We fit out offices and data rooms with structured cabling and need our own Cat6A unshielded keystone jack: an RJ45 socket that ends a fixed four-pair cable.
It is a low-priced everyday item, bought by the box, so cost matters in every piece.

1. Volume: 1,000,000 a year.
2. Panel: it goes in from behind and snaps into a keystone opening 14.8 mm wide and 19.3 mm high, in 1.5 mm sheet. Its visible face is 14.5 x 16.0 mm and stands 10 mm ahead of the sheet's rear side.
3. Room: at most 19 mm wide, 25 mm high and 35 mm long overall. Mass at most 10 g, as a panel carries many.
4. Plugs: any eight-position plug to IEC 60603-7, for 750 matings.
5. Cable: solid copper wires of 22 to 26 AWG (0.64 to 0.40 mm), jacket up to 8.5 mm. The cable is tied to a bar behind the panel.
6. Installers end the wires with the 110 or LSA punch-down tools they already carry, and must be able to see the wires once the jack is closed.
7. Signal: Category 6A to 500 MHz. Mated near-end crosstalk loss is at least 54 dB at 100 MHz and 34 dB at 500 MHz; far-end crosstalk must also meet the category.
8. Power over Ethernet: 57 V. Each contact is rated at 1.5 A in cold air and 0.75 A at 60 °C.
9. Strength: it holds a 50 N pull on the plug, and 50 N backward on its wired end.
10. Climate: works from +5 to +60 °C, stored from -40 to +70 °C. Plastics rated V-0.
11. Service: one jack can be swapped by hand, without tools and without disturbing its neighbours.
12. Maker: a connector shop that moulds and stamps, with one soldering line. Its moulds take four slides at most, and its assembly machines only push pieces together in straight lines. No screws or glue.

**Design reasoning**

**What sets the size**

Two interfaces are fixed: the plug in front and the keystone opening round it. What I can choose is how eight contacts at 1.02 mm pitch become eight wire terminals wide enough for a punch tool, inside 19 x 25 x 35 mm, without spoiling the signal.

I space the two wire slots of a pair 3.2 mm apart. Eight in one row would span 7 x 3.2 = 22.4 mm, over the 19 mm limit, so there are two rows of four. They could face upward or backward. Facing upward behind a 17.1 mm socket, the rows and the channel between them take 17.6 mm of length. With the cap's wall of 1.1 that passes 35 mm. Facing backward, the whole jack is 17.1 + 14.6 = 31.7 mm long, and the cable runs straight to its bar through the channel.

**From plug to wire**

The contacts could run on as one stamped frame into the wire terminals. That saves a board, but pair 3-6 straddles pair 4-5 in every plug, so these two couple strongly, and the jack must add coupling of opposite sign. In a frame, each correction means new steel in the die. On a four-layer FR4 board it is a change of artwork, so I accept the board's cost.

The board stands upright, 14.4 x 17.7 x 1.6 mm, straight behind the socket. A flat board would need bent terminals to face backward; on an upright one they press in straight.

The contacts are phosphor bronze, 0.35 mm thick, with legs 0.45 mm wide that slope at 17° over the plug. Their tails can't stay in one row: a 0.8 mm hole with a 0.15 mm ring each side needs 1.1 mm, more than the pitch. So odd and even contacts part just behind the plug, into rows 5.2 mm apart. This also cuts the coupling between neighbours. It takes two spring shapes, four of each, from progressive dies.

A black PBT-GF30 holder is moulded over their roots; this resin bears soldering. Its two wings run 10.5 mm forward under the housing's roof and pass the springs' load there instead of into the solder joints. Combs at the front and rear of the socket keep the legs at pitch, in slots of 0.65 mm. The springs are formed 3° or 6.5° low, so that they rest preloaded. I estimate 1.05 N on the lowest plug against the 1 N needed, which is too close to trust unmeasured.

**Gripping the wire**

Each terminal is a 0.4 mm phosphor bronze fork with a 0.35 mm slot, narrower than the thinnest copper at 0.40. Set square across the wires, its 3.6 mm lugs would overlap at 3.2 mm spacing. I turn the forks by 45°, which leaves 3.2 x sin 45° - 0.4 = 1.9 mm between the faces of a pair.

The fork's pin is 1.6 mm wide, with a needle's eye that lets it squeeze into a 1.5 mm hole. Soldering the forks would add a second hot step; pressing doesn't. A web of 1.8 mm between eye and slot limits how far the squeeze spreads the tines. The lugs rest on the board, which rests on the housing, so the punch load doesn't hang on the press fit.

A white PC block guides the forks and forms the wire slots. A clear PC cap straddles both tower rows, holds each wire down on both sides of its fork and leaves the colours visible. Its opening has an 8.8 mm round for the 8.5 mm jacket. Barbs under its outer walls drop into detents in the block.

**A latch that ABS can bear**

The housing's 2 cm³ or so would weigh about 13 g in zinc (2 x 6.6 g/cm³), over the limit by itself. I mould it in ABS V0, which is cheap and can carry its own latches. A separate spring latch would add a piece and a step.

The panel latch is a cantilever with a hook 1.0 mm high, 7.5 mm ahead of its root, and must bend by about 1 mm. On a rigid root, 1.1 mm thick, the strain would be 3 x 1.1 x 1 / (2 x 7.5²) = 2.9 %. ABS yields near 40 / 2,300 = 1.7 %. So the root stands on a post 9.2 mm wide that gives with it, with a relief on each side. I estimate 9 N to bend it, which puts 9 x 7.5 / (10.8 x 1.1² / 6) = 31 MPa in the latch's root. The post is 0.95 mm thick, and alone it would see 9 x 8.3 / (9.2 x 0.95² / 6) = 54 MPa, past the ABS's 40. The strips that tie it to the collar share the load. Their share must be worked out, and the post reshaped if it stays past yield. A fixed ramp 1.3 mm high hooks the opening's lower edge.

Two arms of the housing pass through windows in the block and catch behind its base. They replace screws, and each barb has a square land of 0.3 mm to hold a pull.

**Tools and assembly**

At a million a year every plastic piece gets its own mould. The housing's opens along the plug axis, with 0.5° of draft and four slides for the panel catches and arms, which is all the shop allows. The holder takes three slides, the block two.

The springs are moulded into the holder. A peg keys the holder to the board, and the tails pass through and are soldered on its bare back; only then are the forks pressed in on that side. This insert slides into the housing from behind. The block follows: it guides the forks, snaps on, and clamps the board with four crush ribs. The cap goes on last. Every joining push is straight.

**Check against the brief**

- **Volume and maker's limits:** met. Moulds and progressive dies suit the volume, no mould has more than four slides, and there is one soldering step. No screws or glue.
- **Panel fit:** the sizes are met. The face is 14.5 x 16.0 and stands 10 mm ahead of the shoulders, and 1.7 mm lies between catches and shoulders for the 1.5 mm sheet. In the opening of 14.8 x 19.3 the jack measures 14.7 x 19.29, and its latch gives if that is tight. That the latch and its post spring back is to be tested.
- **Room and mass:** met, at 17 x 22.2 x 31.7 mm and 7 g against 19 x 25 x 35 mm and 10 g.
- **Plug fit:** the cavity is 11.9 x 6.8 mm, as the standard asks. The highest plug, pushed to the stop, takes the springs to an estimated 530 MPa against a yield of 550, so this is to be tested. A six-position plug would overbend the outer two contacts.
- **750 matings:** to be tested. A flash of 0.08 µm of gold on nickel would cost less, but this life usually takes 1.27 µm, 16 times as much. I plate that thickness where the plug's blades wipe, which adds the price of the gold to all eight springs.
- **Wire range:** the slot is narrower than every wire, but pressing in the pin opens it to an estimated 0.37 mm. The grip on 26 AWG is to be tested. The stress that 22 AWG puts in the tines is still to be worked out.
- **Jacket, tools and visible wires:** the jacket passes the cap with 0.3 mm to spare, and the wires show through the cap. The punch tools are to be tried on the first mouldings. The jack has no jacket clamp and relies on the panel's bar.
- **Near-end crosstalk:** to be tested. I expect only about 1 dB in hand, and the board's capacitor plates must be trimmed on a network analyser.
- **Far-end crosstalk:** expected to miss by 1 to 2 dB on some pairs until the plates are trimmed. The category's return loss, insertion loss and alien crosstalk are to be measured too.
- **Power:** at 1.5 A a spring's leg carries 1.5 / (0.45 x 0.35) = 9.5 A/mm². At an estimated 6 milliohms it loses 1.5² x 6 = 13.5 mW. Heating at 60 °C and insulation at 57 V are to be tested.
- **50 N on the plug:** two catch faces of 1.12 x 1.15 mm see 50 / 2.58 = 19 MPa, under the ABS's 40. To be confirmed with real plugs, whose latches may cover less of them.
- **50 N on the wired end:** each arm carries 25 N about 1.0 mm off its centre, which gives 27 MPa in bending and 5 in tension where it is thinnest, 32 in all, under the ABS's 40. This and the hold of hook and ramp in the panel are to be tested. A pull on the cap is held by its two barbs. With a rear flank of 25° they would let go at an estimated 30 N. The hold grows with the tangent of the flank's angle plus some 17° of friction, so I make the flank 45°, for 30 x tan 62° / tan 42° = 63 N. Each barb is 2 mm wide and bites 0.25 mm, so at 50 N it sees 25 / (2 x 0.25) = 50 MPa, under the PC's 60; a width of 1.3 mm would give 77. This hold is to be tested too. To open the cap, the barbs are lifted with a small blade through the windows behind them, since a pull of 50 x 40 / 32 = 62.5 N would bring the block's arms to their yield.
- **Climate and flame:** the plastics are V-0 grades. Temperature cycling is to be tested. The strengths used here are for room temperature, so the sums and pulls must be repeated for 60 °C.
- **Swap by hand:** to be tested. A finger presses the hook, and the jack tilts and draws out backward without tools, in its own 17 mm of width and so past its neighbours. The hook is free at 7.5°, but a plain nose would stop it only at 12°. There the latch's root would see about 31 x 12 / 7.5 = 50 MPa, past the yield of 40, so a hard press could set it. Two ribs on the nose, 0.6 mm high, run forward from the reliefs beside the post, as a short bump under the tip would lock in the mould, and stop the latch at 9°. There the root sees about 31 x 9 / 7.5 = 37 MPa, so near the yield that the latch must be tested for set, and the hook for clearing the panel as the jack tilts.
- **Cost:** not costed. The board, the second spring shape and the thicker gold are the extras I have accepted.

One more weak spot is the block's snap. Its arms bend 0.5 mm over 6.6 mm, which on a rigid root is 3 x 1.15 x 0.5 / (2 x 6.6²) = 2.0 % strain. That is past the ABS's 1.7 %. The collar gives a little, but how much must be worked out; if it's too little, the arms must be longer than 7.1 mm. The first mouldings must then show that the arms spring back.

One change named above is not yet in the model: the trimmed capacitor plates. It shows the board without its artwork.

design.py (build123d, millimetres) builds the pieces and their assembly, and ends with product, the parts list, where each made piece names the folder of its shop programs. Its other words: bodies: what moves as one, the first standing still; joins: how the copies of a body hold; joints: a tree, each at 0 in the pose drawn; holds_by: the pair that keeps a setting, or hand, or load; flexible: thin and springy; followers: pushed along until they touch; order: each copy with the way it comes from, and how far; show: about six seconds of the product at work; stands: false if it is held, hung or bolted down; mounted: what a wall, door or bench holds; comes_out: pulls right out; part_of: the larger machine; limbs: a latch, tab or flap that bends as part of its piece; yearly: how many are made in a year; spec: the ratings, loads, sizes and flows of such a product; tools: tool points with their payload.

FILE: design.py
"""Unshielded Cat6A keystone jack with its punch-down terminals at the back."""
from math import cos, radians, tan

from build123d import *


DRAFT, SHUT_OFF = 0.5, 3
SLOPE = tan(radians(DRAFT))
PLAY, FIT, END_PLAY = 0.05, 0.1, 0.15
THROUGH = 30

# Housing: y runs back from the face, z up from the underside of the nose.
FACE_W, FACE_H = 14.5, 16  # keystone face
SHOULDER_Y, PANEL_CATCH_Y = 10, 8.3  # keystone opening 14.8 x 19.3, in sheet of 1.5
WIDTH, TOP_Z, BOTTOM_Z = 17, 19.2, -2
HEIGHT, COLLAR_Z = TOP_Z - BOTTOM_Z, (TOP_Z + BOTTOM_Z) / 2
MID_Z = 9  # middle of the channel between the tower rows
COLLAR_Y, SEAM_Y = 14.1, 17.1
CHIN_FROM_Y, CHIN_TO_Y = 13.6, 16.4
EDGE_R, MOUTH_R = 0.35, 0.25
LABEL_W, LABEL_H, LABEL_Z = 11.9, 2.8, 13.6
BADGE_D, BADGE_X, BADGE_Z, RECESS = 2.8, 5.3, 1.9, 0.2
LAND_Y, LAND_H = 2.5, 0.05
LATCH_W, LATCH_T, LATCH_END_T, LATCH_TIP_Y = 12.2, 1.1, 1, 5.9
HOOK_H = 1  # low enough for the ABS to spring back
HOOK_LAND, TIP_T, TIP_R = 0.2, 0.5, 0.15
RELIEF_IN, RELIEF_OUT, RELIEF_FROM_Y, LATCH_ROOT_Y = 5.4, 6.7, 13.1, 15.8
RELIEF_Z, RELIEF_R, GAP_Y, POST_W, LIP_T = 14, 0.6, 16.15, 9.2, 1.2
RAMP_W, RAMP_H = 10, 1.3  # fixed keystone catch underneath
STOP_X, STOP_W, STOP_H, STOP_FROM_Y = 6, 1, 0.6, 5.4  # ribs on the nose that stop the latch before its root yields

# RJ45 jack, IEC 60603-7
PORT_W, PORT_H, PORT_Z = 11.9, 6.8, 4.1
NOTCH_W, NOTCH_Z, SILL_W, SILL_LEAD, SILL_DROP = 6.3, 2.3, 4.06, 1.2, 0.45
SILL_Z = 1.15  # a floor thick enough to fill
PLUG_CATCH_Y = 2.4
PLUG_STOP_Y = PLUG_CATCH_Y + 6.4  # lets the latch of the longest plug drop in
PITCH = 1.02
CONTACT_X = [(i - 3.5) * PITCH for i in range(8)]

# Inside of the housing, at the seam
FRONT_WALL, INSIDE_W, FLOOR_Z, ROOF_Z = 1.3, 11.4, 0.95, 14.7
RAIL_X, RAIL_Z, RAIL_T, LEG_ROOM_Z = 4.9, 12.3, 1.5, 9.9
CHANNEL_W, CHANNEL_Z, CORNER_X, CORNER_Z = 6.8, 6.6, 4.4, 3
COMB_T, COMB_SLOT, TOOTH_H = 1.1, 0.65, 0.8
COMB_Y = PLUG_STOP_Y + COMB_T
GUARD_L, GUARD_H, GUARD_Z = 0.9, 3, PORT_Z + PORT_H + FIT  # front comb, whose slots end above the highest lift of the tips
FLARE_W, FLARE_H = PITCH - FIT, 0.3  # lead-in of the combs' slots
ARM_T, ARM_H, BARB, BARB_LAND, BARB_L = 1.15, 4.6, 0.6, 0.3, 1.3  # snap arms that hold the block
ARM_X = INSIDE_W / 2 + ARM_T

# All that lies behind: y runs back from the seam, z up from the middle of the channel.
BASE_L, TOWER_L, TOWER_IN, TOWER_OUT = 3.5, 12.6, 4.3, 8.8
BASE_Z = COLLAR_Z - MID_Z
ARM_CATCH = BASE_L + FIT
TOWER_CHAMFER_L, TOWER_CHAMFER = 1.5, 1
TONGUE_H, SKIRT, POCKET_L = 11.2, 1.1, 1.7
POCKET_W = WIDTH - 2 * SKIRT
WIRE_X = [-5.9, -2.7, 2.7, 5.9]  # slots for 110 and LSA punch-down tools
WIRE_SLOT, WIRE_FLOOR, WIRE_FLARE = 1.35, 6.5, 0.35
THROAT_W, THROAT_Y = 1, 7.2  # grips the insulation
ANVIL_W, PAD_W, ANVIL_H, ANVIL_R = 1.9, 2.6, 0.7, 0.5
ROW_Z = (TOWER_IN + TOWER_OUT) / 2
GUIDE_W, GUIDE_T, GUIDE_H, GUIDE_OPEN = 3.25, 0.8, 2.7, 1.65  # fork pockets
FUNNEL_T, FUNNEL_DRAFT, FUNNEL_LEAD = 0.85, 1.5, 0.4
TOWER_CORE_D = 1.8
TAIL_ROOM_H, TAIL_ROOM_L = 16.6, 0.7
CRUSH_X, CRUSH_W, CRUSH = 4, 0.5, 0.04  # ribs that clamp the board
WINDOW_X, WINDOW_H = 4.9, 5
DETENT_W, DETENT_Y, DETENT_L = 2.3, 7.7, 1.5
DETENT_DEPTH = 0.5

CAP_W, CAP_BACK, CAP_CROWN_Z, CAP_CROWN_R, CAP_CHAMFER = 16.6, 14.6, 5.7, 10, 0.6
CAP_WALL = 1.1  # thick enough to fill
CAP_OUTER_Y, CAP_INNER_Y, CAP_NOTCH_Y, CAP_NOTCH_W = 6.6, 8.2, 8.6, 2
CAP_RELIEF_W, CAP_RELIEF = 5.6, 0.8
CLIP_W, CLIP_BITE, CLIP_FLANK, CLIP_LEAD = 2, 0.25, 45, 25  # barb under each outer wall, to hold a pull of about 63 N
CLIP_CORE_W, CLIP_CORE_H = 2.4, 1  # window behind each barb
SLOT_W, SLOT_H, SLOT_R = 10.6, 5, 2
CABLE_D, CABLE_GAP = 8.8, 6.4  # passes Cat6A cable of up to 8.5 over its jacket
DISH_R, DISH_X, DISH_DEPTH = 14, 9.5, 0.9
RIB_T, RIB_H, RIB_Y, RIB_OFFSET = 1.1, 1.3, 7.7, 1.8

BOARD_W, BOARD_H, BOARD_T, BOARD_R = 14.4, 17.7, 1.6, 0.5
SPRING_HOLE, FORK_HOLE, TAIL_END = 0.8, 1.5, 0.5

FORK_T, FORK_W, FORK_L, FORK_SLOT = 0.4, 2.8, 9, 0.35  # for 22 to 26 AWG
FORK_ROOT = 2  # the web below the slot keeps the tines shut while the board squeezes the pin
FORK_MOUTH, FORK_MOUTH_L, FORK_R, FORK_ANGLE = 1.6, 1.1, 0.2, 45
LUG_W, LUG_H = 3.6, 0.7
PIN_W, PIN_TIP_W, PIN_LEAD, EYE_W, EYE_L, EYE_Y = 1.6, 1, 0.6, 0.4, 1.4, -0.5  # press-fit eye of a needle

HOLDER_W, HOLDER_H, HOLDER_T = 10.9, 7.6, 1.3
WING_X, WING_H, WING_L, WING_LEAD = 4.4, 2.1, 10.5, 0.6
PEG, PEG_D, PEG_HOLE = (4.9, 3.85), 1, 1.2

SPRING_T, SPRING_W, ROOT_W, TAIL_W, POINT_W, POINT_L = 0.35, 0.45, 1.6, 0.5, 0.3, 0.4
SPRING_ANGLE, BEND_R, TAIL_Z, LOOP_Z = 17, 0.9, 2.6, -5
TIP_Y, PART_Y, WIDE_Y, ROOT_Y = -15.5, -6.7, -3.4, -0.4
LOOP_FROM_Y, LOOP_TO_Y, KNEE_Y, STEP_Y = -4.4, -2.6, -2.9, -2.3
HIGH_PRELOAD, LOW_PRELOAD = 3, 6.5  # degrees by which the free leg lies lower than the comb lets it
TAIL_Y = BOARD_T + TAIL_END

FORK_OUTLINE = [(PIN_TIP_W / 2, -BOARD_T), (PIN_W / 2, PIN_LEAD - BOARD_T), (PIN_W / 2, 0), (LUG_W / 2, 0),
                (LUG_W / 2, LUG_H), (FORK_W / 2, LUG_H), (FORK_W / 2, FORK_L)]

TAILS = [(x, TAIL_Z * (-1) ** i) for i, x in enumerate(CONTACT_X)]
FORKS = [(x, z, FORK_ANGLE if x * z > 0 else -FORK_ANGLE) for z in (ROW_Z, -ROW_Z) for x in WIRE_X]


def across(y):
    """Sketch plane across the plug axis; a positive extrusion runs toward the face."""
    return Plane.XZ.offset(-y)


def mirror_x(half):
    return half + [(-a, b) for a, b in reversed(half)]


def mirror_y(half):
    return half + [(a, -b) for a, b in reversed(half)]


def span(a0, a1, b0, b1):
    return [(a0, b0), (a1, b0), (a1, b1), (a0, b1)]


def leg(y):
    """Point on the centre line of the springs' sloping legs."""
    return y, (PART_Y - y) * tan(radians(SPRING_ANGLE))


def spring_underside(y):
    """Height of a resting spring's lower face, in the housing."""
    return MID_Z + leg(y - SEAM_Y)[1] - SPRING_T / 2 / cos(radians(SPRING_ANGLE))


def latch_reliefs():
    """Rounded where the latch bends most."""
    with BuildSketch(Plane.XY.offset(TOP_Z)) as reliefs:
        Polygon(*span(RELIEF_IN, RELIEF_OUT, RELIEF_FROM_Y, LATCH_ROOT_Y), align=None)
        fillet(reliefs.vertices().sort_by_distance((RELIEF_IN, LATCH_ROOT_Y))[0], RELIEF_R)
        mirror(about=Plane.YZ)
    return extrude(reliefs.sketch, TOP_Z - RELIEF_Z, dir=(0, 0, -1), mode=Mode.PRIVATE)


def leg_room():
    """Opens the plug cavity's roof to the springs, between the rails."""
    with BuildSketch(across(SEAM_Y)) as room:
        Polygon(*span(-RAIL_X, RAIL_X, LEG_ROOM_Z, RAIL_Z + RAIL_T), align=None)
    return extrude(room.sketch, SEAM_Y - FRONT_WALL, taper=SHUT_OFF, mode=Mode.PRIVATE)


def spring_plan(neck_y):
    """Half a spring from above: its tail, its wide root, and from neck_y on the leg that enters the plug."""
    return [(TAIL_W / 2, TAIL_Y), (TAIL_W / 2, ROOT_Y), (ROOT_W / 2, ROOT_Y), (ROOT_W / 2, WIDE_Y), (SPRING_W / 2, neck_y),
            (SPRING_W / 2, TIP_Y + POINT_L), (POINT_W / 2, TIP_Y)]


HIGH_PATH = [(TAIL_Y, TAIL_Z), (STEP_Y, TAIL_Z), leg(KNEE_Y), leg(TIP_Y)]
LOW_PATH = [(TAIL_Y, -TAIL_Z), (STEP_Y, -TAIL_Z), (LOOP_TO_Y, LOOP_Z), (LOOP_FROM_Y, LOOP_Z), leg(PART_Y), leg(TIP_Y)]
HIGH_PLAN, LOW_PLAN = spring_plan(COMB_Y - SEAM_Y), spring_plan(PART_Y)


def make_housing():
    with BuildPart() as housing:
        # Nose, shoulders and collar
        with BuildSketch(Plane.YZ):
            Polygon((0, 0), (CHIN_FROM_Y, -CHIN_FROM_Y * SLOPE), (CHIN_TO_Y, BOTTOM_Z), (SEAM_Y, BOTTOM_Z), (SEAM_Y, TOP_Z),
                    (COLLAR_Y, TOP_Z), (COLLAR_Y, FACE_H + COLLAR_Y * SLOPE), (0, FACE_H), align=None)
        extrude(amount=THROUGH, both=True)
        with BuildSketch():
            Polygon(*mirror_x([(FACE_W / 2, 0), (FACE_W / 2 + SHOULDER_Y * SLOPE, SHOULDER_Y),
                               (WIDTH / 2 - (SEAM_Y - SHOULDER_Y) * SLOPE, SHOULDER_Y), (WIDTH / 2, SEAM_Y)]), align=None)
        extrude(amount=THROUGH, both=True, mode=Mode.INTERSECT)
        fillet(housing.edges().filter_by_position(Axis.Y, 0, SEAM_Y - PLAY), EDGE_R)

        # Cored from behind: spring room with rails for the holder, lower corners, latch channel, back room
        with BuildSketch(across(SEAM_Y)):
            guide = HOLDER_W / 2 + FIT
            Polygon(*span(-guide, guide, RAIL_Z, ROOF_Z), align=None)
            Polygon(*span(CORNER_X, INSIDE_W / 2, FLOOR_Z, CORNER_Z), align=None)
            Polygon(*span(-INSIDE_W / 2, -CORNER_X, FLOOR_Z, CORNER_Z), align=None)
        extrude(amount=SEAM_Y - FRONT_WALL, taper=DRAFT, mode=Mode.SUBTRACT)
        add(leg_room(), mode=Mode.SUBTRACT)
        for width, top, end in (CHANNEL_W, CHANNEL_Z, PLUG_CATCH_Y), (INSIDE_W, RAIL_Z - RAIL_T, COMB_Y):
            with BuildSketch(across(SEAM_Y)):
                Polygon(*span(-width / 2, width / 2, FLOOR_Z, top), align=None)
            extrude(amount=SEAM_Y - end, taper=DRAFT, mode=Mode.SUBTRACT)

        # Front comb: each spring's tip lies in its own slot, above the plug's way; a bridge under the roof ties the teeth together
        with BuildSketch(across(FRONT_WALL)):
            Polygon(*span(-guide, guide, GUARD_Z, ROOF_Z), align=None)
            with Locations([(x, GUARD_Z) for x in CONTACT_X]):
                Polygon(*mirror_x([(FLARE_W / 2, 0), (COMB_SLOT / 2, FLARE_H), (COMB_SLOT / 2, GUARD_H)]), align=None, mode=Mode.SUBTRACT)
        extrude(amount=-GUARD_L, taper=DRAFT)

        # Plug cavity and its stepped latch notch, to size at the plug's stop
        grow = PLUG_STOP_Y * SLOPE
        port = [(PORT_W / 2 + grow, PORT_Z - grow), (PORT_W / 2 + grow, PORT_Z + PORT_H + grow)]
        with BuildSketch(across(0)):
            Polygon(*mirror_x(port), align=None)
        extrude(amount=-PLUG_STOP_Y, taper=DRAFT, mode=Mode.SUBTRACT)
        with BuildSketch(across(0)):
            Polygon(*mirror_x([(SILL_W / 2, SILL_Z), (SILL_W / 2, NOTCH_Z), (NOTCH_W / 2, NOTCH_Z), (NOTCH_W / 2, CHANNEL_Z)]), align=None)
        extrude(amount=-PLUG_CATCH_Y, mode=Mode.SUBTRACT)
        with BuildSketch(Plane.YZ):
            Polygon((0, SILL_Z - SILL_DROP), (SILL_LEAD, SILL_Z), (0, SILL_Z), align=None)
        extrude(amount=SILL_W / 2, both=True, mode=Mode.SUBTRACT)
        fillet(housing.faces().sort_by(Axis.Y)[0].inner_wires()[0].edges(), MOUTH_R)
        with BuildSketch(across(0)):
            with Locations((0, LABEL_Z)):
                Rectangle(LABEL_W, LABEL_H)
            with Locations((BADGE_X, BADGE_Z)):
                Circle(BADGE_D / 2)
        extrude(amount=-RECESS, mode=Mode.SUBTRACT)

        # Room for the latch in the collar, and the land on the nose
        with BuildSketch(Plane.YZ):
            roof = [(y, FACE_H + y * SLOPE) for y in (LAND_Y, LATCH_ROOT_Y)]
            Polygon(*roof, (LATCH_ROOT_Y, TOP_Z), (LAND_Y, TOP_Z), align=None)
        extrude(amount=RELIEF_OUT, both=True, mode=Mode.SUBTRACT)
        with BuildSketch(Plane.YZ):
            Polygon(*roof, *[(y, z + LAND_H) for y, z in reversed(roof)], align=None)
        extrude(amount=LATCH_W / 2, both=True)

        # Keystone latch on a post that gives with it, the fixed ramp opposite, and a relief on each side of the latch's root
        under, tip = TOP_Z - LATCH_T, TOP_Z - LATCH_END_T
        with BuildSketch(Plane.YZ) as latch:
            Polygon((LATCH_TIP_Y, tip), (LATCH_ROOT_Y, under), (LATCH_ROOT_Y, TOP_Z), (PANEL_CATCH_Y, TOP_Z), (PANEL_CATCH_Y, TOP_Z + HOOK_H),
                    (PANEL_CATCH_Y - HOOK_LAND, TOP_Z + HOOK_H), (LATCH_TIP_Y, tip + TIP_T), align=None)
            fillet(latch.vertices().group_by(Axis.X)[0], TIP_R)
        extrude(amount=LATCH_W / 2, both=True)
        with BuildSketch(Plane.YZ) as gap:
            Polygon(*span(RELIEF_FROM_Y, GAP_Y, roof[1][1] + LAND_H, under), align=None)
            fillet(gap.vertices().group_by(Axis.X)[-1], GAP_Y - LATCH_ROOT_Y)
        extrude(amount=RELIEF_OUT, both=True, mode=Mode.SUBTRACT)
        with BuildSketch(Plane.YZ):
            Polygon((LATCH_TIP_Y, 0), (PANEL_CATCH_Y - HOOK_LAND, -RAMP_H), (PANEL_CATCH_Y, -RAMP_H), (PANEL_CATCH_Y, 0), align=None)
        extrude(amount=RAMP_W / 2, both=True)
        with BuildSketch(across(RELIEF_FROM_Y + FIT)):
            with Locations((0, FACE_H + RELIEF_FROM_Y * SLOPE)), GridLocations(2 * STOP_X, 0, 2, 1):
                Rectangle(STOP_W, 2 * STOP_H)
        extrude(amount=RELIEF_FROM_Y + FIT - STOP_FROM_Y, taper=DRAFT)
        add(latch_reliefs(), mode=Mode.SUBTRACT)
        with BuildSketch(across(SEAM_Y)):
            Polygon(*span(POST_W / 2, RELIEF_OUT, RELIEF_Z, TOP_Z - LIP_T), align=None)
            mirror(about=Plane.YZ)
        extrude(amount=SEAM_Y - LATCH_ROOT_Y, mode=Mode.SUBTRACT)

        # Rear comb: each spring's leg rests on the sloping floor of its slot
        with BuildSketch(across(PLUG_STOP_Y)):
            with Locations([(x, spring_underside(PLUG_STOP_Y)) for x in CONTACT_X]):
                Polygon(*mirror_x([(COMB_SLOT / 2, 0), (COMB_SLOT / 2, TOOTH_H - FLARE_H), (FLARE_W / 2, TOOTH_H)]), align=None)
            Polygon(*span(CONTACT_X[0] - FLARE_W / 2, CONTACT_X[-1] + FLARE_W / 2, spring_underside(PLUG_STOP_Y) + TOOTH_H, RAIL_Z), align=None)
        extrude(amount=COMB_T / cos(radians(SPRING_ANGLE)), dir=(0, 1, -tan(radians(SPRING_ANGLE))), mode=Mode.SUBTRACT)

        # Recesses for the block's tongues
        with BuildSketch(across(SEAM_Y)):
            with Locations((0, COLLAR_Z)):
                Rectangle(WIDTH, TONGUE_H)
        extrude(amount=SEAM_Y - COLLAR_Y, mode=Mode.SUBTRACT)

        # Lip over the board's edge, and the snap arms: each catch draws the block home on a slope, and holds a pull on its square land
        with BuildSketch(across(SEAM_Y)):
            Polygon(*span(FIT - POCKET_W / 2, POCKET_W / 2 - FIT, TOP_Z - LIP_T, TOP_Z), align=None)
        extrude(amount=END_PLAY - POCKET_L)
        with BuildSketch(Plane.XY.offset(MID_Z)):
            catch, end = SEAM_Y + ARM_CATCH, SEAM_Y + ARM_CATCH + BARB_L
            Polygon((ARM_X - ARM_T, COLLAR_Y), (ARM_X, COLLAR_Y), (ARM_X, catch - END_PLAY), (ARM_X + BARB - BARB_LAND, catch),
                    (ARM_X + BARB, catch), (ARM_X + BARB, catch + HOOK_LAND), (ARM_X - FIT, end),
                    (ARM_X - ARM_T + (end - COLLAR_Y) * SLOPE, end), align=None)
            mirror(about=Plane.YZ)
        extrude(amount=ARM_H / 2, both=True)
    return housing.part

def make_block():
    with BuildPart() as block:
        # Base with two rows of towers
        bevel = TOWER_L - TOWER_CHAMFER_L
        lean = (bevel - BASE_L) * SLOPE
        with BuildSketch(Plane.YZ):
            Polygon(*mirror_y([(BASE_L, TOWER_IN), (bevel, TOWER_IN + lean), (TOWER_L, TOWER_IN + TOWER_CHAMFER), (TOWER_L, TOWER_OUT - TOWER_CHAMFER),
                               (bevel, TOWER_OUT - lean), (BASE_L, TOWER_OUT), (BASE_L, HEIGHT), (0, HEIGHT)]), align=None)
        extrude(amount=THROUGH, both=True)
        with BuildSketch(across(0)):
            with Locations((0, BASE_Z)):
                RectangleRounded(WIDTH, HEIGHT, EDGE_R)
        extrude(amount=-TOWER_L, taper=DRAFT, mode=Mode.INTERSECT)

        # Anvils on which the wires are trimmed, and a pad between them that stops the cap
        with BuildSketch(across(BASE_L)):
            with Locations([(x, side * TOWER_OUT) for x in WIRE_X for side in (1, -1)]):
                RectangleRounded(ANVIL_W, 2 * ANVIL_H, ANVIL_R)
            with Locations((0, TOWER_OUT), (0, -TOWER_OUT)):
                RectangleRounded(PAD_W, 2 * ANVIL_H, EDGE_R)
        extrude(amount=BASE_L - WIRE_FLOOR)

        # Flared wire slots, crossed by the guides of the forks
        with BuildSketch():
            half = WIRE_SLOT / 2
            with Locations([(x, 0) for x in WIRE_X]):
                Polygon(*mirror_x([(THROAT_W / 2, WIRE_FLOOR), (THROAT_W / 2, THROAT_Y), (half - (bevel - THROAT_Y) * SLOPE, RIB_Y - END_PLAY),
                                   (half, bevel), (half + WIRE_FLARE, TOWER_L)]), align=None)
        extrude(amount=THROUGH, both=True, mode=Mode.SUBTRACT)
        forks = [Location((x, z), angle) for x, z, angle in FORKS]
        with BuildSketch(across(TOWER_L)):
            with Locations(forks):
                Rectangle(GUIDE_W, GUIDE_T)
            with Locations([fork[:2] for fork in FORKS]):
                Rectangle(GUIDE_OPEN, GUIDE_H)
            Rectangle(WIDTH, 2 * ROW_Z + GUIDE_H, mode=Mode.INTERSECT)
            Rectangle(WIDTH, 2 * ROW_Z - GUIDE_H, mode=Mode.SUBTRACT)
            with Locations((0, ROW_Z), (0, -ROW_Z)):
                Circle(TOWER_CORE_D / 2)
        extrude(amount=TOWER_L - WIRE_FLOOR, taper=DRAFT, mode=Mode.SUBTRACT)
        with BuildSketch(across(POCKET_L + TAIL_ROOM_L)):
            with Locations(forks):
                Rectangle(GUIDE_W, FUNNEL_T)
        extrude(amount=POCKET_L + TAIL_ROOM_L - WIRE_FLOOR, taper=FUNNEL_DRAFT, mode=Mode.SUBTRACT)
        with BuildSketch(across(POCKET_L + TAIL_ROOM_L)):
            with Locations(forks):
                SlotOverall(GUIDE_W - FIT, FUNNEL_T + 2 * FUNNEL_LEAD)
        extrude(amount=-2 * FUNNEL_LEAD, taper=30, mode=Mode.SUBTRACT)

        # Side tongues, the board's pocket, open at the top for the housing's lip, and room for the solder joints
        with BuildSketch(across(0)):
            with Locations((0, BASE_Z)), GridLocations(WIDTH - SKIRT, 0, 2, 1):
                Rectangle(SKIRT, TONGUE_H - 2 * FIT)
        extrude(amount=SEAM_Y - COLLAR_Y - END_PLAY, taper=DRAFT)
        with BuildSketch(across(0)):
            Polygon(*span(-POCKET_W / 2, POCKET_W / 2, BASE_Z + SKIRT - HEIGHT / 2, HEIGHT / 2), align=None)
        extrude(amount=-POCKET_L, taper=DRAFT, mode=Mode.SUBTRACT)
        with BuildSketch(across(0)):
            Rectangle(POCKET_W, TAIL_ROOM_H)
            with GridLocations(POCKET_W, 0, 2, 1):
                Rectangle(POCKET_W - 2 * (WINDOW_X + FIT), WINDOW_H + 2 * SKIRT, mode=Mode.SUBTRACT)
        extrude(amount=-POCKET_L - TAIL_ROOM_L, taper=DRAFT, mode=Mode.SUBTRACT)

        # Four crush ribs press the board on to the housing
        with BuildSketch(Plane.XY.offset(TAIL_ROOM_H / 2), Plane.XY.offset(-BOARD_H / 2)):
            with Locations((CRUSH_X, 0), (-CRUSH_X, 0)):
                Polygon(*mirror_x([(FIT / 2, BOARD_T - CRUSH), (CRUSH_W / 2, POCKET_L)]), align=None)
        extrude(amount=(BOARD_H - TAIL_ROOM_H) / 2)

        # Windows for the housing's arms, which catch behind the base
        with BuildSketch(across(POCKET_L)):
            Polygon(*span(WINDOW_X, ARM_X + FIT, -WINDOW_H / 2, WINDOW_H / 2), align=None)
            mirror(about=Plane.YZ)
        extrude(amount=POCKET_L - BASE_L, mode=Mode.SUBTRACT)

        # A detent for the cap in each middle tower
        with BuildSketch(Plane.XY.offset(TOWER_OUT - DETENT_DEPTH), Plane.XY.offset(-TOWER_OUT)):
            Polygon(*span(-DETENT_W / 2, DETENT_W / 2, DETENT_Y, DETENT_Y + DETENT_L), align=None)
        extrude(amount=DETENT_DEPTH, mode=Mode.SUBTRACT)
    return block.part


def clip_profile():
    """Side view of the cap's barb. Its flank bears on the detent's rear edge, and keeps the cap home."""
    edge_y = DETENT_Y + DETENT_L
    edge_z = TOWER_OUT - (edge_y - BASE_L) * SLOPE
    run, lead = 1 / tan(radians(CLIP_FLANK)), 1 / tan(radians(CLIP_LEAD))
    crest_y, crest_z = edge_y - CLIP_BITE * run, edge_z - CLIP_BITE
    rise = TOWER_OUT + END_PLAY - crest_z
    return [(crest_y - HOOK_LAND - rise * lead, crest_z + rise), (crest_y - HOOK_LAND, crest_z), (crest_y, crest_z), (crest_y + rise * run, crest_z + rise)]


def make_cap():
    with BuildPart() as cap:
        # Crowned back plate with a wall on each side of each tower row
        outer, inner = TOWER_OUT + PLAY, TOWER_IN - PLAY
        top, back = outer + CAP_WALL, TOWER_L + CAP_WALL
        long, short = (TOWER_L - CAP_OUTER_Y) * SLOPE, (TOWER_L - CAP_INNER_Y) * SLOPE
        with BuildSketch(Plane.YZ) as side:
            Polygon(*mirror_y([(CAP_BACK, CAP_CROWN_Z), (back, top - CAP_CHAMFER), (back - CAP_CHAMFER, top), (TOWER_L, top),
                               (CAP_OUTER_Y, top - long), (CAP_OUTER_Y, outer + long), (TOWER_L, outer), (TOWER_L, inner),
                               (CAP_INNER_Y, inner - short), (CAP_INNER_Y, inner - CAP_WALL + short), (TOWER_L, inner - CAP_WALL)]), align=None)
            fillet(side.vertices().group_by(Axis.X)[-1], CAP_CROWN_R)
        extrude(amount=THROUGH, both=True)
        with BuildSketch():
            Polygon(*mirror_x([(CAP_W / 2 - long, CAP_OUTER_Y), (CAP_W / 2, TOWER_L), (CAP_W / 2, CAP_BACK)]), align=None)
        extrude(amount=THROUGH, both=True, mode=Mode.INTERSECT)

        # Relief across the back, finger dishes, opening for the cable, and a notch for each wire's end
        with BuildSketch(Plane.YZ):
            Polygon(*mirror_y([(back, top - CAP_RELIEF), (back - CAP_RELIEF, top), (CAP_BACK, top)]), align=None)
        extrude(amount=CAP_RELIEF_W / 2, both=True, mode=Mode.SUBTRACT)
        with Locations([(x, CAP_BACK + DISH_R - DISH_DEPTH, 0) for x in (DISH_X, -DISH_X)]):
            Sphere(DISH_R, mode=Mode.SUBTRACT)
        with BuildSketch(across(TOWER_L)):
            RectangleRounded(SLOT_W, SLOT_H, SLOT_R)
            Circle(CABLE_D / 2)
        extrude(amount=TOWER_L - CAP_BACK, mode=Mode.SUBTRACT)
        with BuildSketch(across(CAP_INNER_Y)):
            Rectangle(CABLE_GAP + 2 * short, 2 * TOWER_IN)
        extrude(amount=CAP_INNER_Y - TOWER_L, taper=DRAFT, mode=Mode.SUBTRACT)
        with BuildSketch(Plane.XY.offset(outer), Plane.XY.offset(-top)):
            with Locations([(x, CAP_OUTER_Y) for x in WIRE_X]):
                SlotOverall(2 * (CAP_NOTCH_Y - CAP_OUTER_Y), CAP_NOTCH_W, rotation=90)
        extrude(amount=CAP_WALL, mode=Mode.SUBTRACT)

        # Ribs that hold each wire down on both sides of its fork
        with BuildSketch(across(TOWER_L)):
            with Locations([(x, side * z) for x in WIRE_X for side in (1, -1) for z in (ROW_Z - RIB_OFFSET, ROW_Z + RIB_OFFSET)]):
                Rectangle(RIB_T, RIB_H)
        extrude(amount=TOWER_L - RIB_Y, taper=DRAFT)

        # The middle of each outer wall springs, and its barb drops into the block's detent; it is cored through the back
        with BuildSketch(Plane.YZ):
            Polygon(*clip_profile(), align=None)
            mirror(about=Plane.XZ)
        extrude(amount=CLIP_W / 2, both=True)
        with BuildSketch(across(TOWER_L)):
            with GridLocations(0, 2 * outer - CLIP_CORE_H, 1, 2):
                Rectangle(CLIP_CORE_W, CLIP_CORE_H)
        extrude(amount=TOWER_L - CAP_BACK, mode=Mode.SUBTRACT)
    return cap.part


def make_spring(path, plan):
    """A plug's blade lifts the preloaded leg by 0.3 to 0.8, against 1 N at least. The wide fold behind the comb takes the bending."""
    with BuildPart() as spring:
        with BuildLine(Plane.YZ):
            FilletPolyline(*path, radius=BEND_R)
        with BuildSketch(across(TAIL_Y)):
            with Locations((0, path[0][1])):
                Rectangle(ROOT_W, SPRING_T)
        sweep()
        with BuildSketch():
            Polygon(*mirror_x(plan + [(POINT_W / 2, -SEAM_Y)]), align=None)
        extrude(amount=THROUGH, both=True, mode=Mode.INTERSECT)
    return spring.part


def make_high_spring():
    return make_spring(HIGH_PATH, HIGH_PLAN)


def make_low_spring():
    return make_spring(LOW_PATH, LOW_PLAN)


def spring_rows():
    """Odd and even contacts part just behind the plug, which keeps their crosstalk low."""
    high, low = make_high_spring(), make_low_spring()
    return [Pos(X=x) * (high if z > 0 else low) for x, z in TAILS]


def make_holder():
    springs = spring_rows()
    with BuildPart() as holder:
        # Bar, moulded over the springs' roots
        with BuildSketch():
            half = HOLDER_W / 2
            Polygon((half, 0), (-half, 0), (-half, -HOLDER_T), (0, -HOLDER_T - half * SLOPE), (half, -HOLDER_T), align=None)
        extrude(amount=HOLDER_H / 2, both=True)

        # Wings ride on the housing's rails and pass the springs' load into its roof
        with BuildSketch(Plane.YZ.offset(WING_X), Plane.YZ.offset(-half)):
            top = ROOF_Z - MID_Z
            Polygon((0, 0), (0, top), (WING_LEAD - WING_L, top - (WING_L - WING_LEAD) * SLOPE), (-WING_L, top - EDGE_R), (-WING_L, top - WING_H + EDGE_R),
                    (WING_LEAD - WING_L, top - WING_H), (-HOLDER_T, top - WING_H), (-HOLDER_T, 0), align=None)
        extrude(amount=half - WING_X)
        add(springs, mode=Mode.SUBTRACT)

        # One peg, so that the board fits one way up only
        with BuildSketch(across(0)):
            with Locations(PEG):
                Circle(PEG_D / 2)
        extrude(amount=-PEG_D)
    return holder.part


def make_fork():
    """Insulation displacement contact, pressed into the board. Its lugs lie between board and block, and take the punch-down load."""
    with BuildPart() as fork:
        with BuildSketch() as blank:
            Polygon(*mirror_x(FORK_OUTLINE), align=None)
            fillet(blank.vertices().filter_by(lambda v: v.Y == FORK_L or abs(v.X) == LUG_W / 2), FORK_R)
            with Locations((0, EYE_Y)):
                SlotOverall(EYE_L, EYE_W, rotation=90, mode=Mode.SUBTRACT)
            with Locations((0, FORK_L)):
                SlotOverall(2 * (FORK_L - FORK_ROOT), FORK_SLOT, rotation=90, mode=Mode.SUBTRACT)
            Polygon(*mirror_x([(FORK_SLOT / 2, FORK_L - FORK_MOUTH_L), (FORK_MOUTH / 2, FORK_L)]), align=None, mode=Mode.SUBTRACT)
        extrude(amount=FORK_T / 2, both=True)
    return fork.part


def make_board():
    """Its underside faces the forks."""
    with BuildPart() as board:
        with BuildSketch() as outline:
            Rectangle(BOARD_W, BOARD_H)
            with GridLocations(BOARD_W, 0, 2, 1):
                Rectangle(BOARD_W - 2 * WINDOW_X, WINDOW_H, mode=Mode.SUBTRACT)
            fillet(outline.vertices(), BOARD_R)
            for places, d in (TAILS, SPRING_HOLE), (FORKS, FORK_HOLE), ([PEG], PEG_HOLE):
                with Locations([place[:2] for place in places]):
                    Circle(d / 2, mode=Mode.SUBTRACT)
        extrude(amount=BOARD_T)
    return board.part


LIFT = -BOTTOM_Z
REAR = Location((0, SEAM_Y, MID_Z + LIFT))

if __name__ == "__main__":
    high, low, fork = make_high_spring(), make_low_spring(), make_fork()
    assembly = Compound(children=[
        Location((0, 0, LIFT)) * make_housing(),  # Housing-1
        REAR * make_holder(),  # Contact holder-1
        *[REAR * Pos(X=x) * high for x in CONTACT_X[0::2]],  # High spring contact
        *[REAR * Pos(X=x) * low for x in CONTACT_X[1::2]],  # Low spring contact
        REAR * Location((0, BOARD_T, 0), (90, 0, 0)) * make_board(),  # Circuit board-1
        *[REAR * Location((x, BOARD_T, z), (0, -angle, 0)) * fork for x, z, angle in FORKS],  # IDC contact
        REAR * make_block(),  # IDC block-1
        REAR * make_cap(),  # Wire cap-1
    ])

SPRINGS = [f"{kind} spring contact-{i}" for i in range(1, 5) for kind in ("High", "Low")]
IDCS = [f"IDC contact-{i}" for i in range(1, 9)]
# Each outer wall of the cap springs with the back plate over its tower row.
CLIPS = [{"name": name, "of": "Wire cap-1", "axis": [-side, 0, 0], "range": [0, 4],
          "at": [0, SEAM_Y + TOWER_L + CAP_WALL / 2, LIFT + MID_Z + side * ROW_Z],
          "box": [[-WIDTH / 2, WIRE_FLOOR, low], [WIDTH / 2, CAP_BACK + FIT, high]]}
         for name, side, low, high in (("upper clip", 1, ROW_Z, HEIGHT / 2), ("lower clip", -1, -HEIGHT / 2, -ROW_Z))]

product = {
    "name": "Cat6A unshielded keystone jack",
    "yearly": 1000000,
    "pieces": {
        "Housing": {"folder": "housing", "material": "ABS V0", "finish": "#1470b4 plastic"},
        "Contact holder": {"folder": "holder", "material": "PBT-GF30 V0", "finish": "black plastic"},
        "High spring contact": {"folder": "high_spring", "material": "phosphor bronze", "finish": "gold", "flexible": True},
        "Low spring contact": {"folder": "low_spring", "material": "phosphor bronze", "finish": "gold", "flexible": True},
        "Circuit board": {"folder": "board", "material": "FR4", "finish": "green plastic"},
        "IDC contact": {"folder": "fork", "material": "phosphor bronze", "finish": "tin"},
        "IDC block": {"folder": "block", "material": "PC V0", "finish": "white plastic"},
        "Wire cap": {"folder": "cap", "material": "PC V0", "finish": "clear #b09c8a"},
    },
    "bodies": {"jack": ["Housing-1"], "cap": ["Wire cap-1"]},
    "joins": [["IDC block-1", "Housing-1", "snap"], *[["Contact holder-1", spring, "overmould"] for spring in SPRINGS],
              *[[spring, "Circuit board-1", "solder"] for spring in SPRINGS], *[[fork, "Circuit board-1", "press"] for fork in IDCS]],
    "joints": [{"name": "cap", "type": "slide", "on": "jack", "moves": "cap", "at": [0, SEAM_Y + TOWER_L, MID_Z + LIFT], "axis": [0, 1, 0],
                "range": [0, 10], "comes_out": True, "holds_by": ["upper clip", "IDC block-1"]}],  # the lower clip holds as well
    # The hook is clear of the panel at 7.5 degrees, and the ribs on the nose stop it at 9.
    "limbs": [{"name": "latch", "of": "Housing-1", "at": [0, LATCH_ROOT_Y, LIFT + TOP_Z - LATCH_T / 2], "axis": [1, 0, 0], "range": [0, 9],
               "box": [[-LATCH_W / 2 - PLAY, LATCH_TIP_Y - PLAY, TOP_Z - 2 * LATCH_T], [LATCH_W / 2 + PLAY, LATCH_ROOT_Y, TOP_Z + 2 * HOOK_H]]},
              *CLIPS],
    "followers": [{"joint": clip["name"], "between": [clip["name"], "IDC block-1"], "toward": -1} for clip in CLIPS],
    "order": [
        {"put": ["Housing-1"]},
        {"group": "contacts", "steps": [
            {"put": SPRINGS},
            {"put": ["Contact holder-1"], "from": [0, 0, -1], "travel": 10}]},  # moulded round the springs, from this side
        {"group": "insert", "steps": [
            {"put": ["Circuit board-1"]},
            {"put": ["@contacts"], "from": [0, -1, 0], "travel": 5},
            {"put": IDCS, "from": [0, 1, 0], "travel": 5}]},  # pressed in from their reel, each at its angle, once the springs are soldered
        {"put": ["@insert"], "from": [0, 1, 0], "travel": 22},
        {"put": ["IDC block-1"], "from": [0, 1, 0], "travel": 16},
        {"put": ["Wire cap-1"], "from": [0, 1, 0], "travel": 10},
    ],
    "show": [{"move": {"cap": 10}, "seconds": 1.5}, {"move": {"cap": 0}, "seconds": 1.5},
             {"move": {"latch": 9}, "seconds": 1.5}, {"move": {"latch": 0}, "seconds": 1}],
    "stands": False,
    "mounted": ["Housing-1"],
    "part_of": "patch panel",
    "spec": {
        "mates": [["Housing-1", "keystone jack"], ["Housing-1", "RJ45 jack"]],
        "swap": {"pull": [0, 1, 0], "grip": "IDC block-1", "release": "latch", "tools": False},  # it is tilted off its ramp first
        # Each of the eight lines, in cold air; IEC 60603-7 derates it to 0.75 A at 60 C.
        "amps": {"High spring contact-1": 1.5, "Low spring contact-1": 1.5, "IDC contact-1": 1.5},
        "size": [17, 32, 22.2], "grams": 7, "celsius": [-40, 70],  # in store; it works from 5 to 60 C
        # A pull on the plug, which its two catches share
        "loads": [{"on": "Housing-1", "newtons": 50, "way": [0, -1, 0], "at": [(SILL_W + NOTCH_W) / 4, PLUG_CATCH_Y, LIFT + (SILL_Z + NOTCH_Z) / 2]}],
    },
}
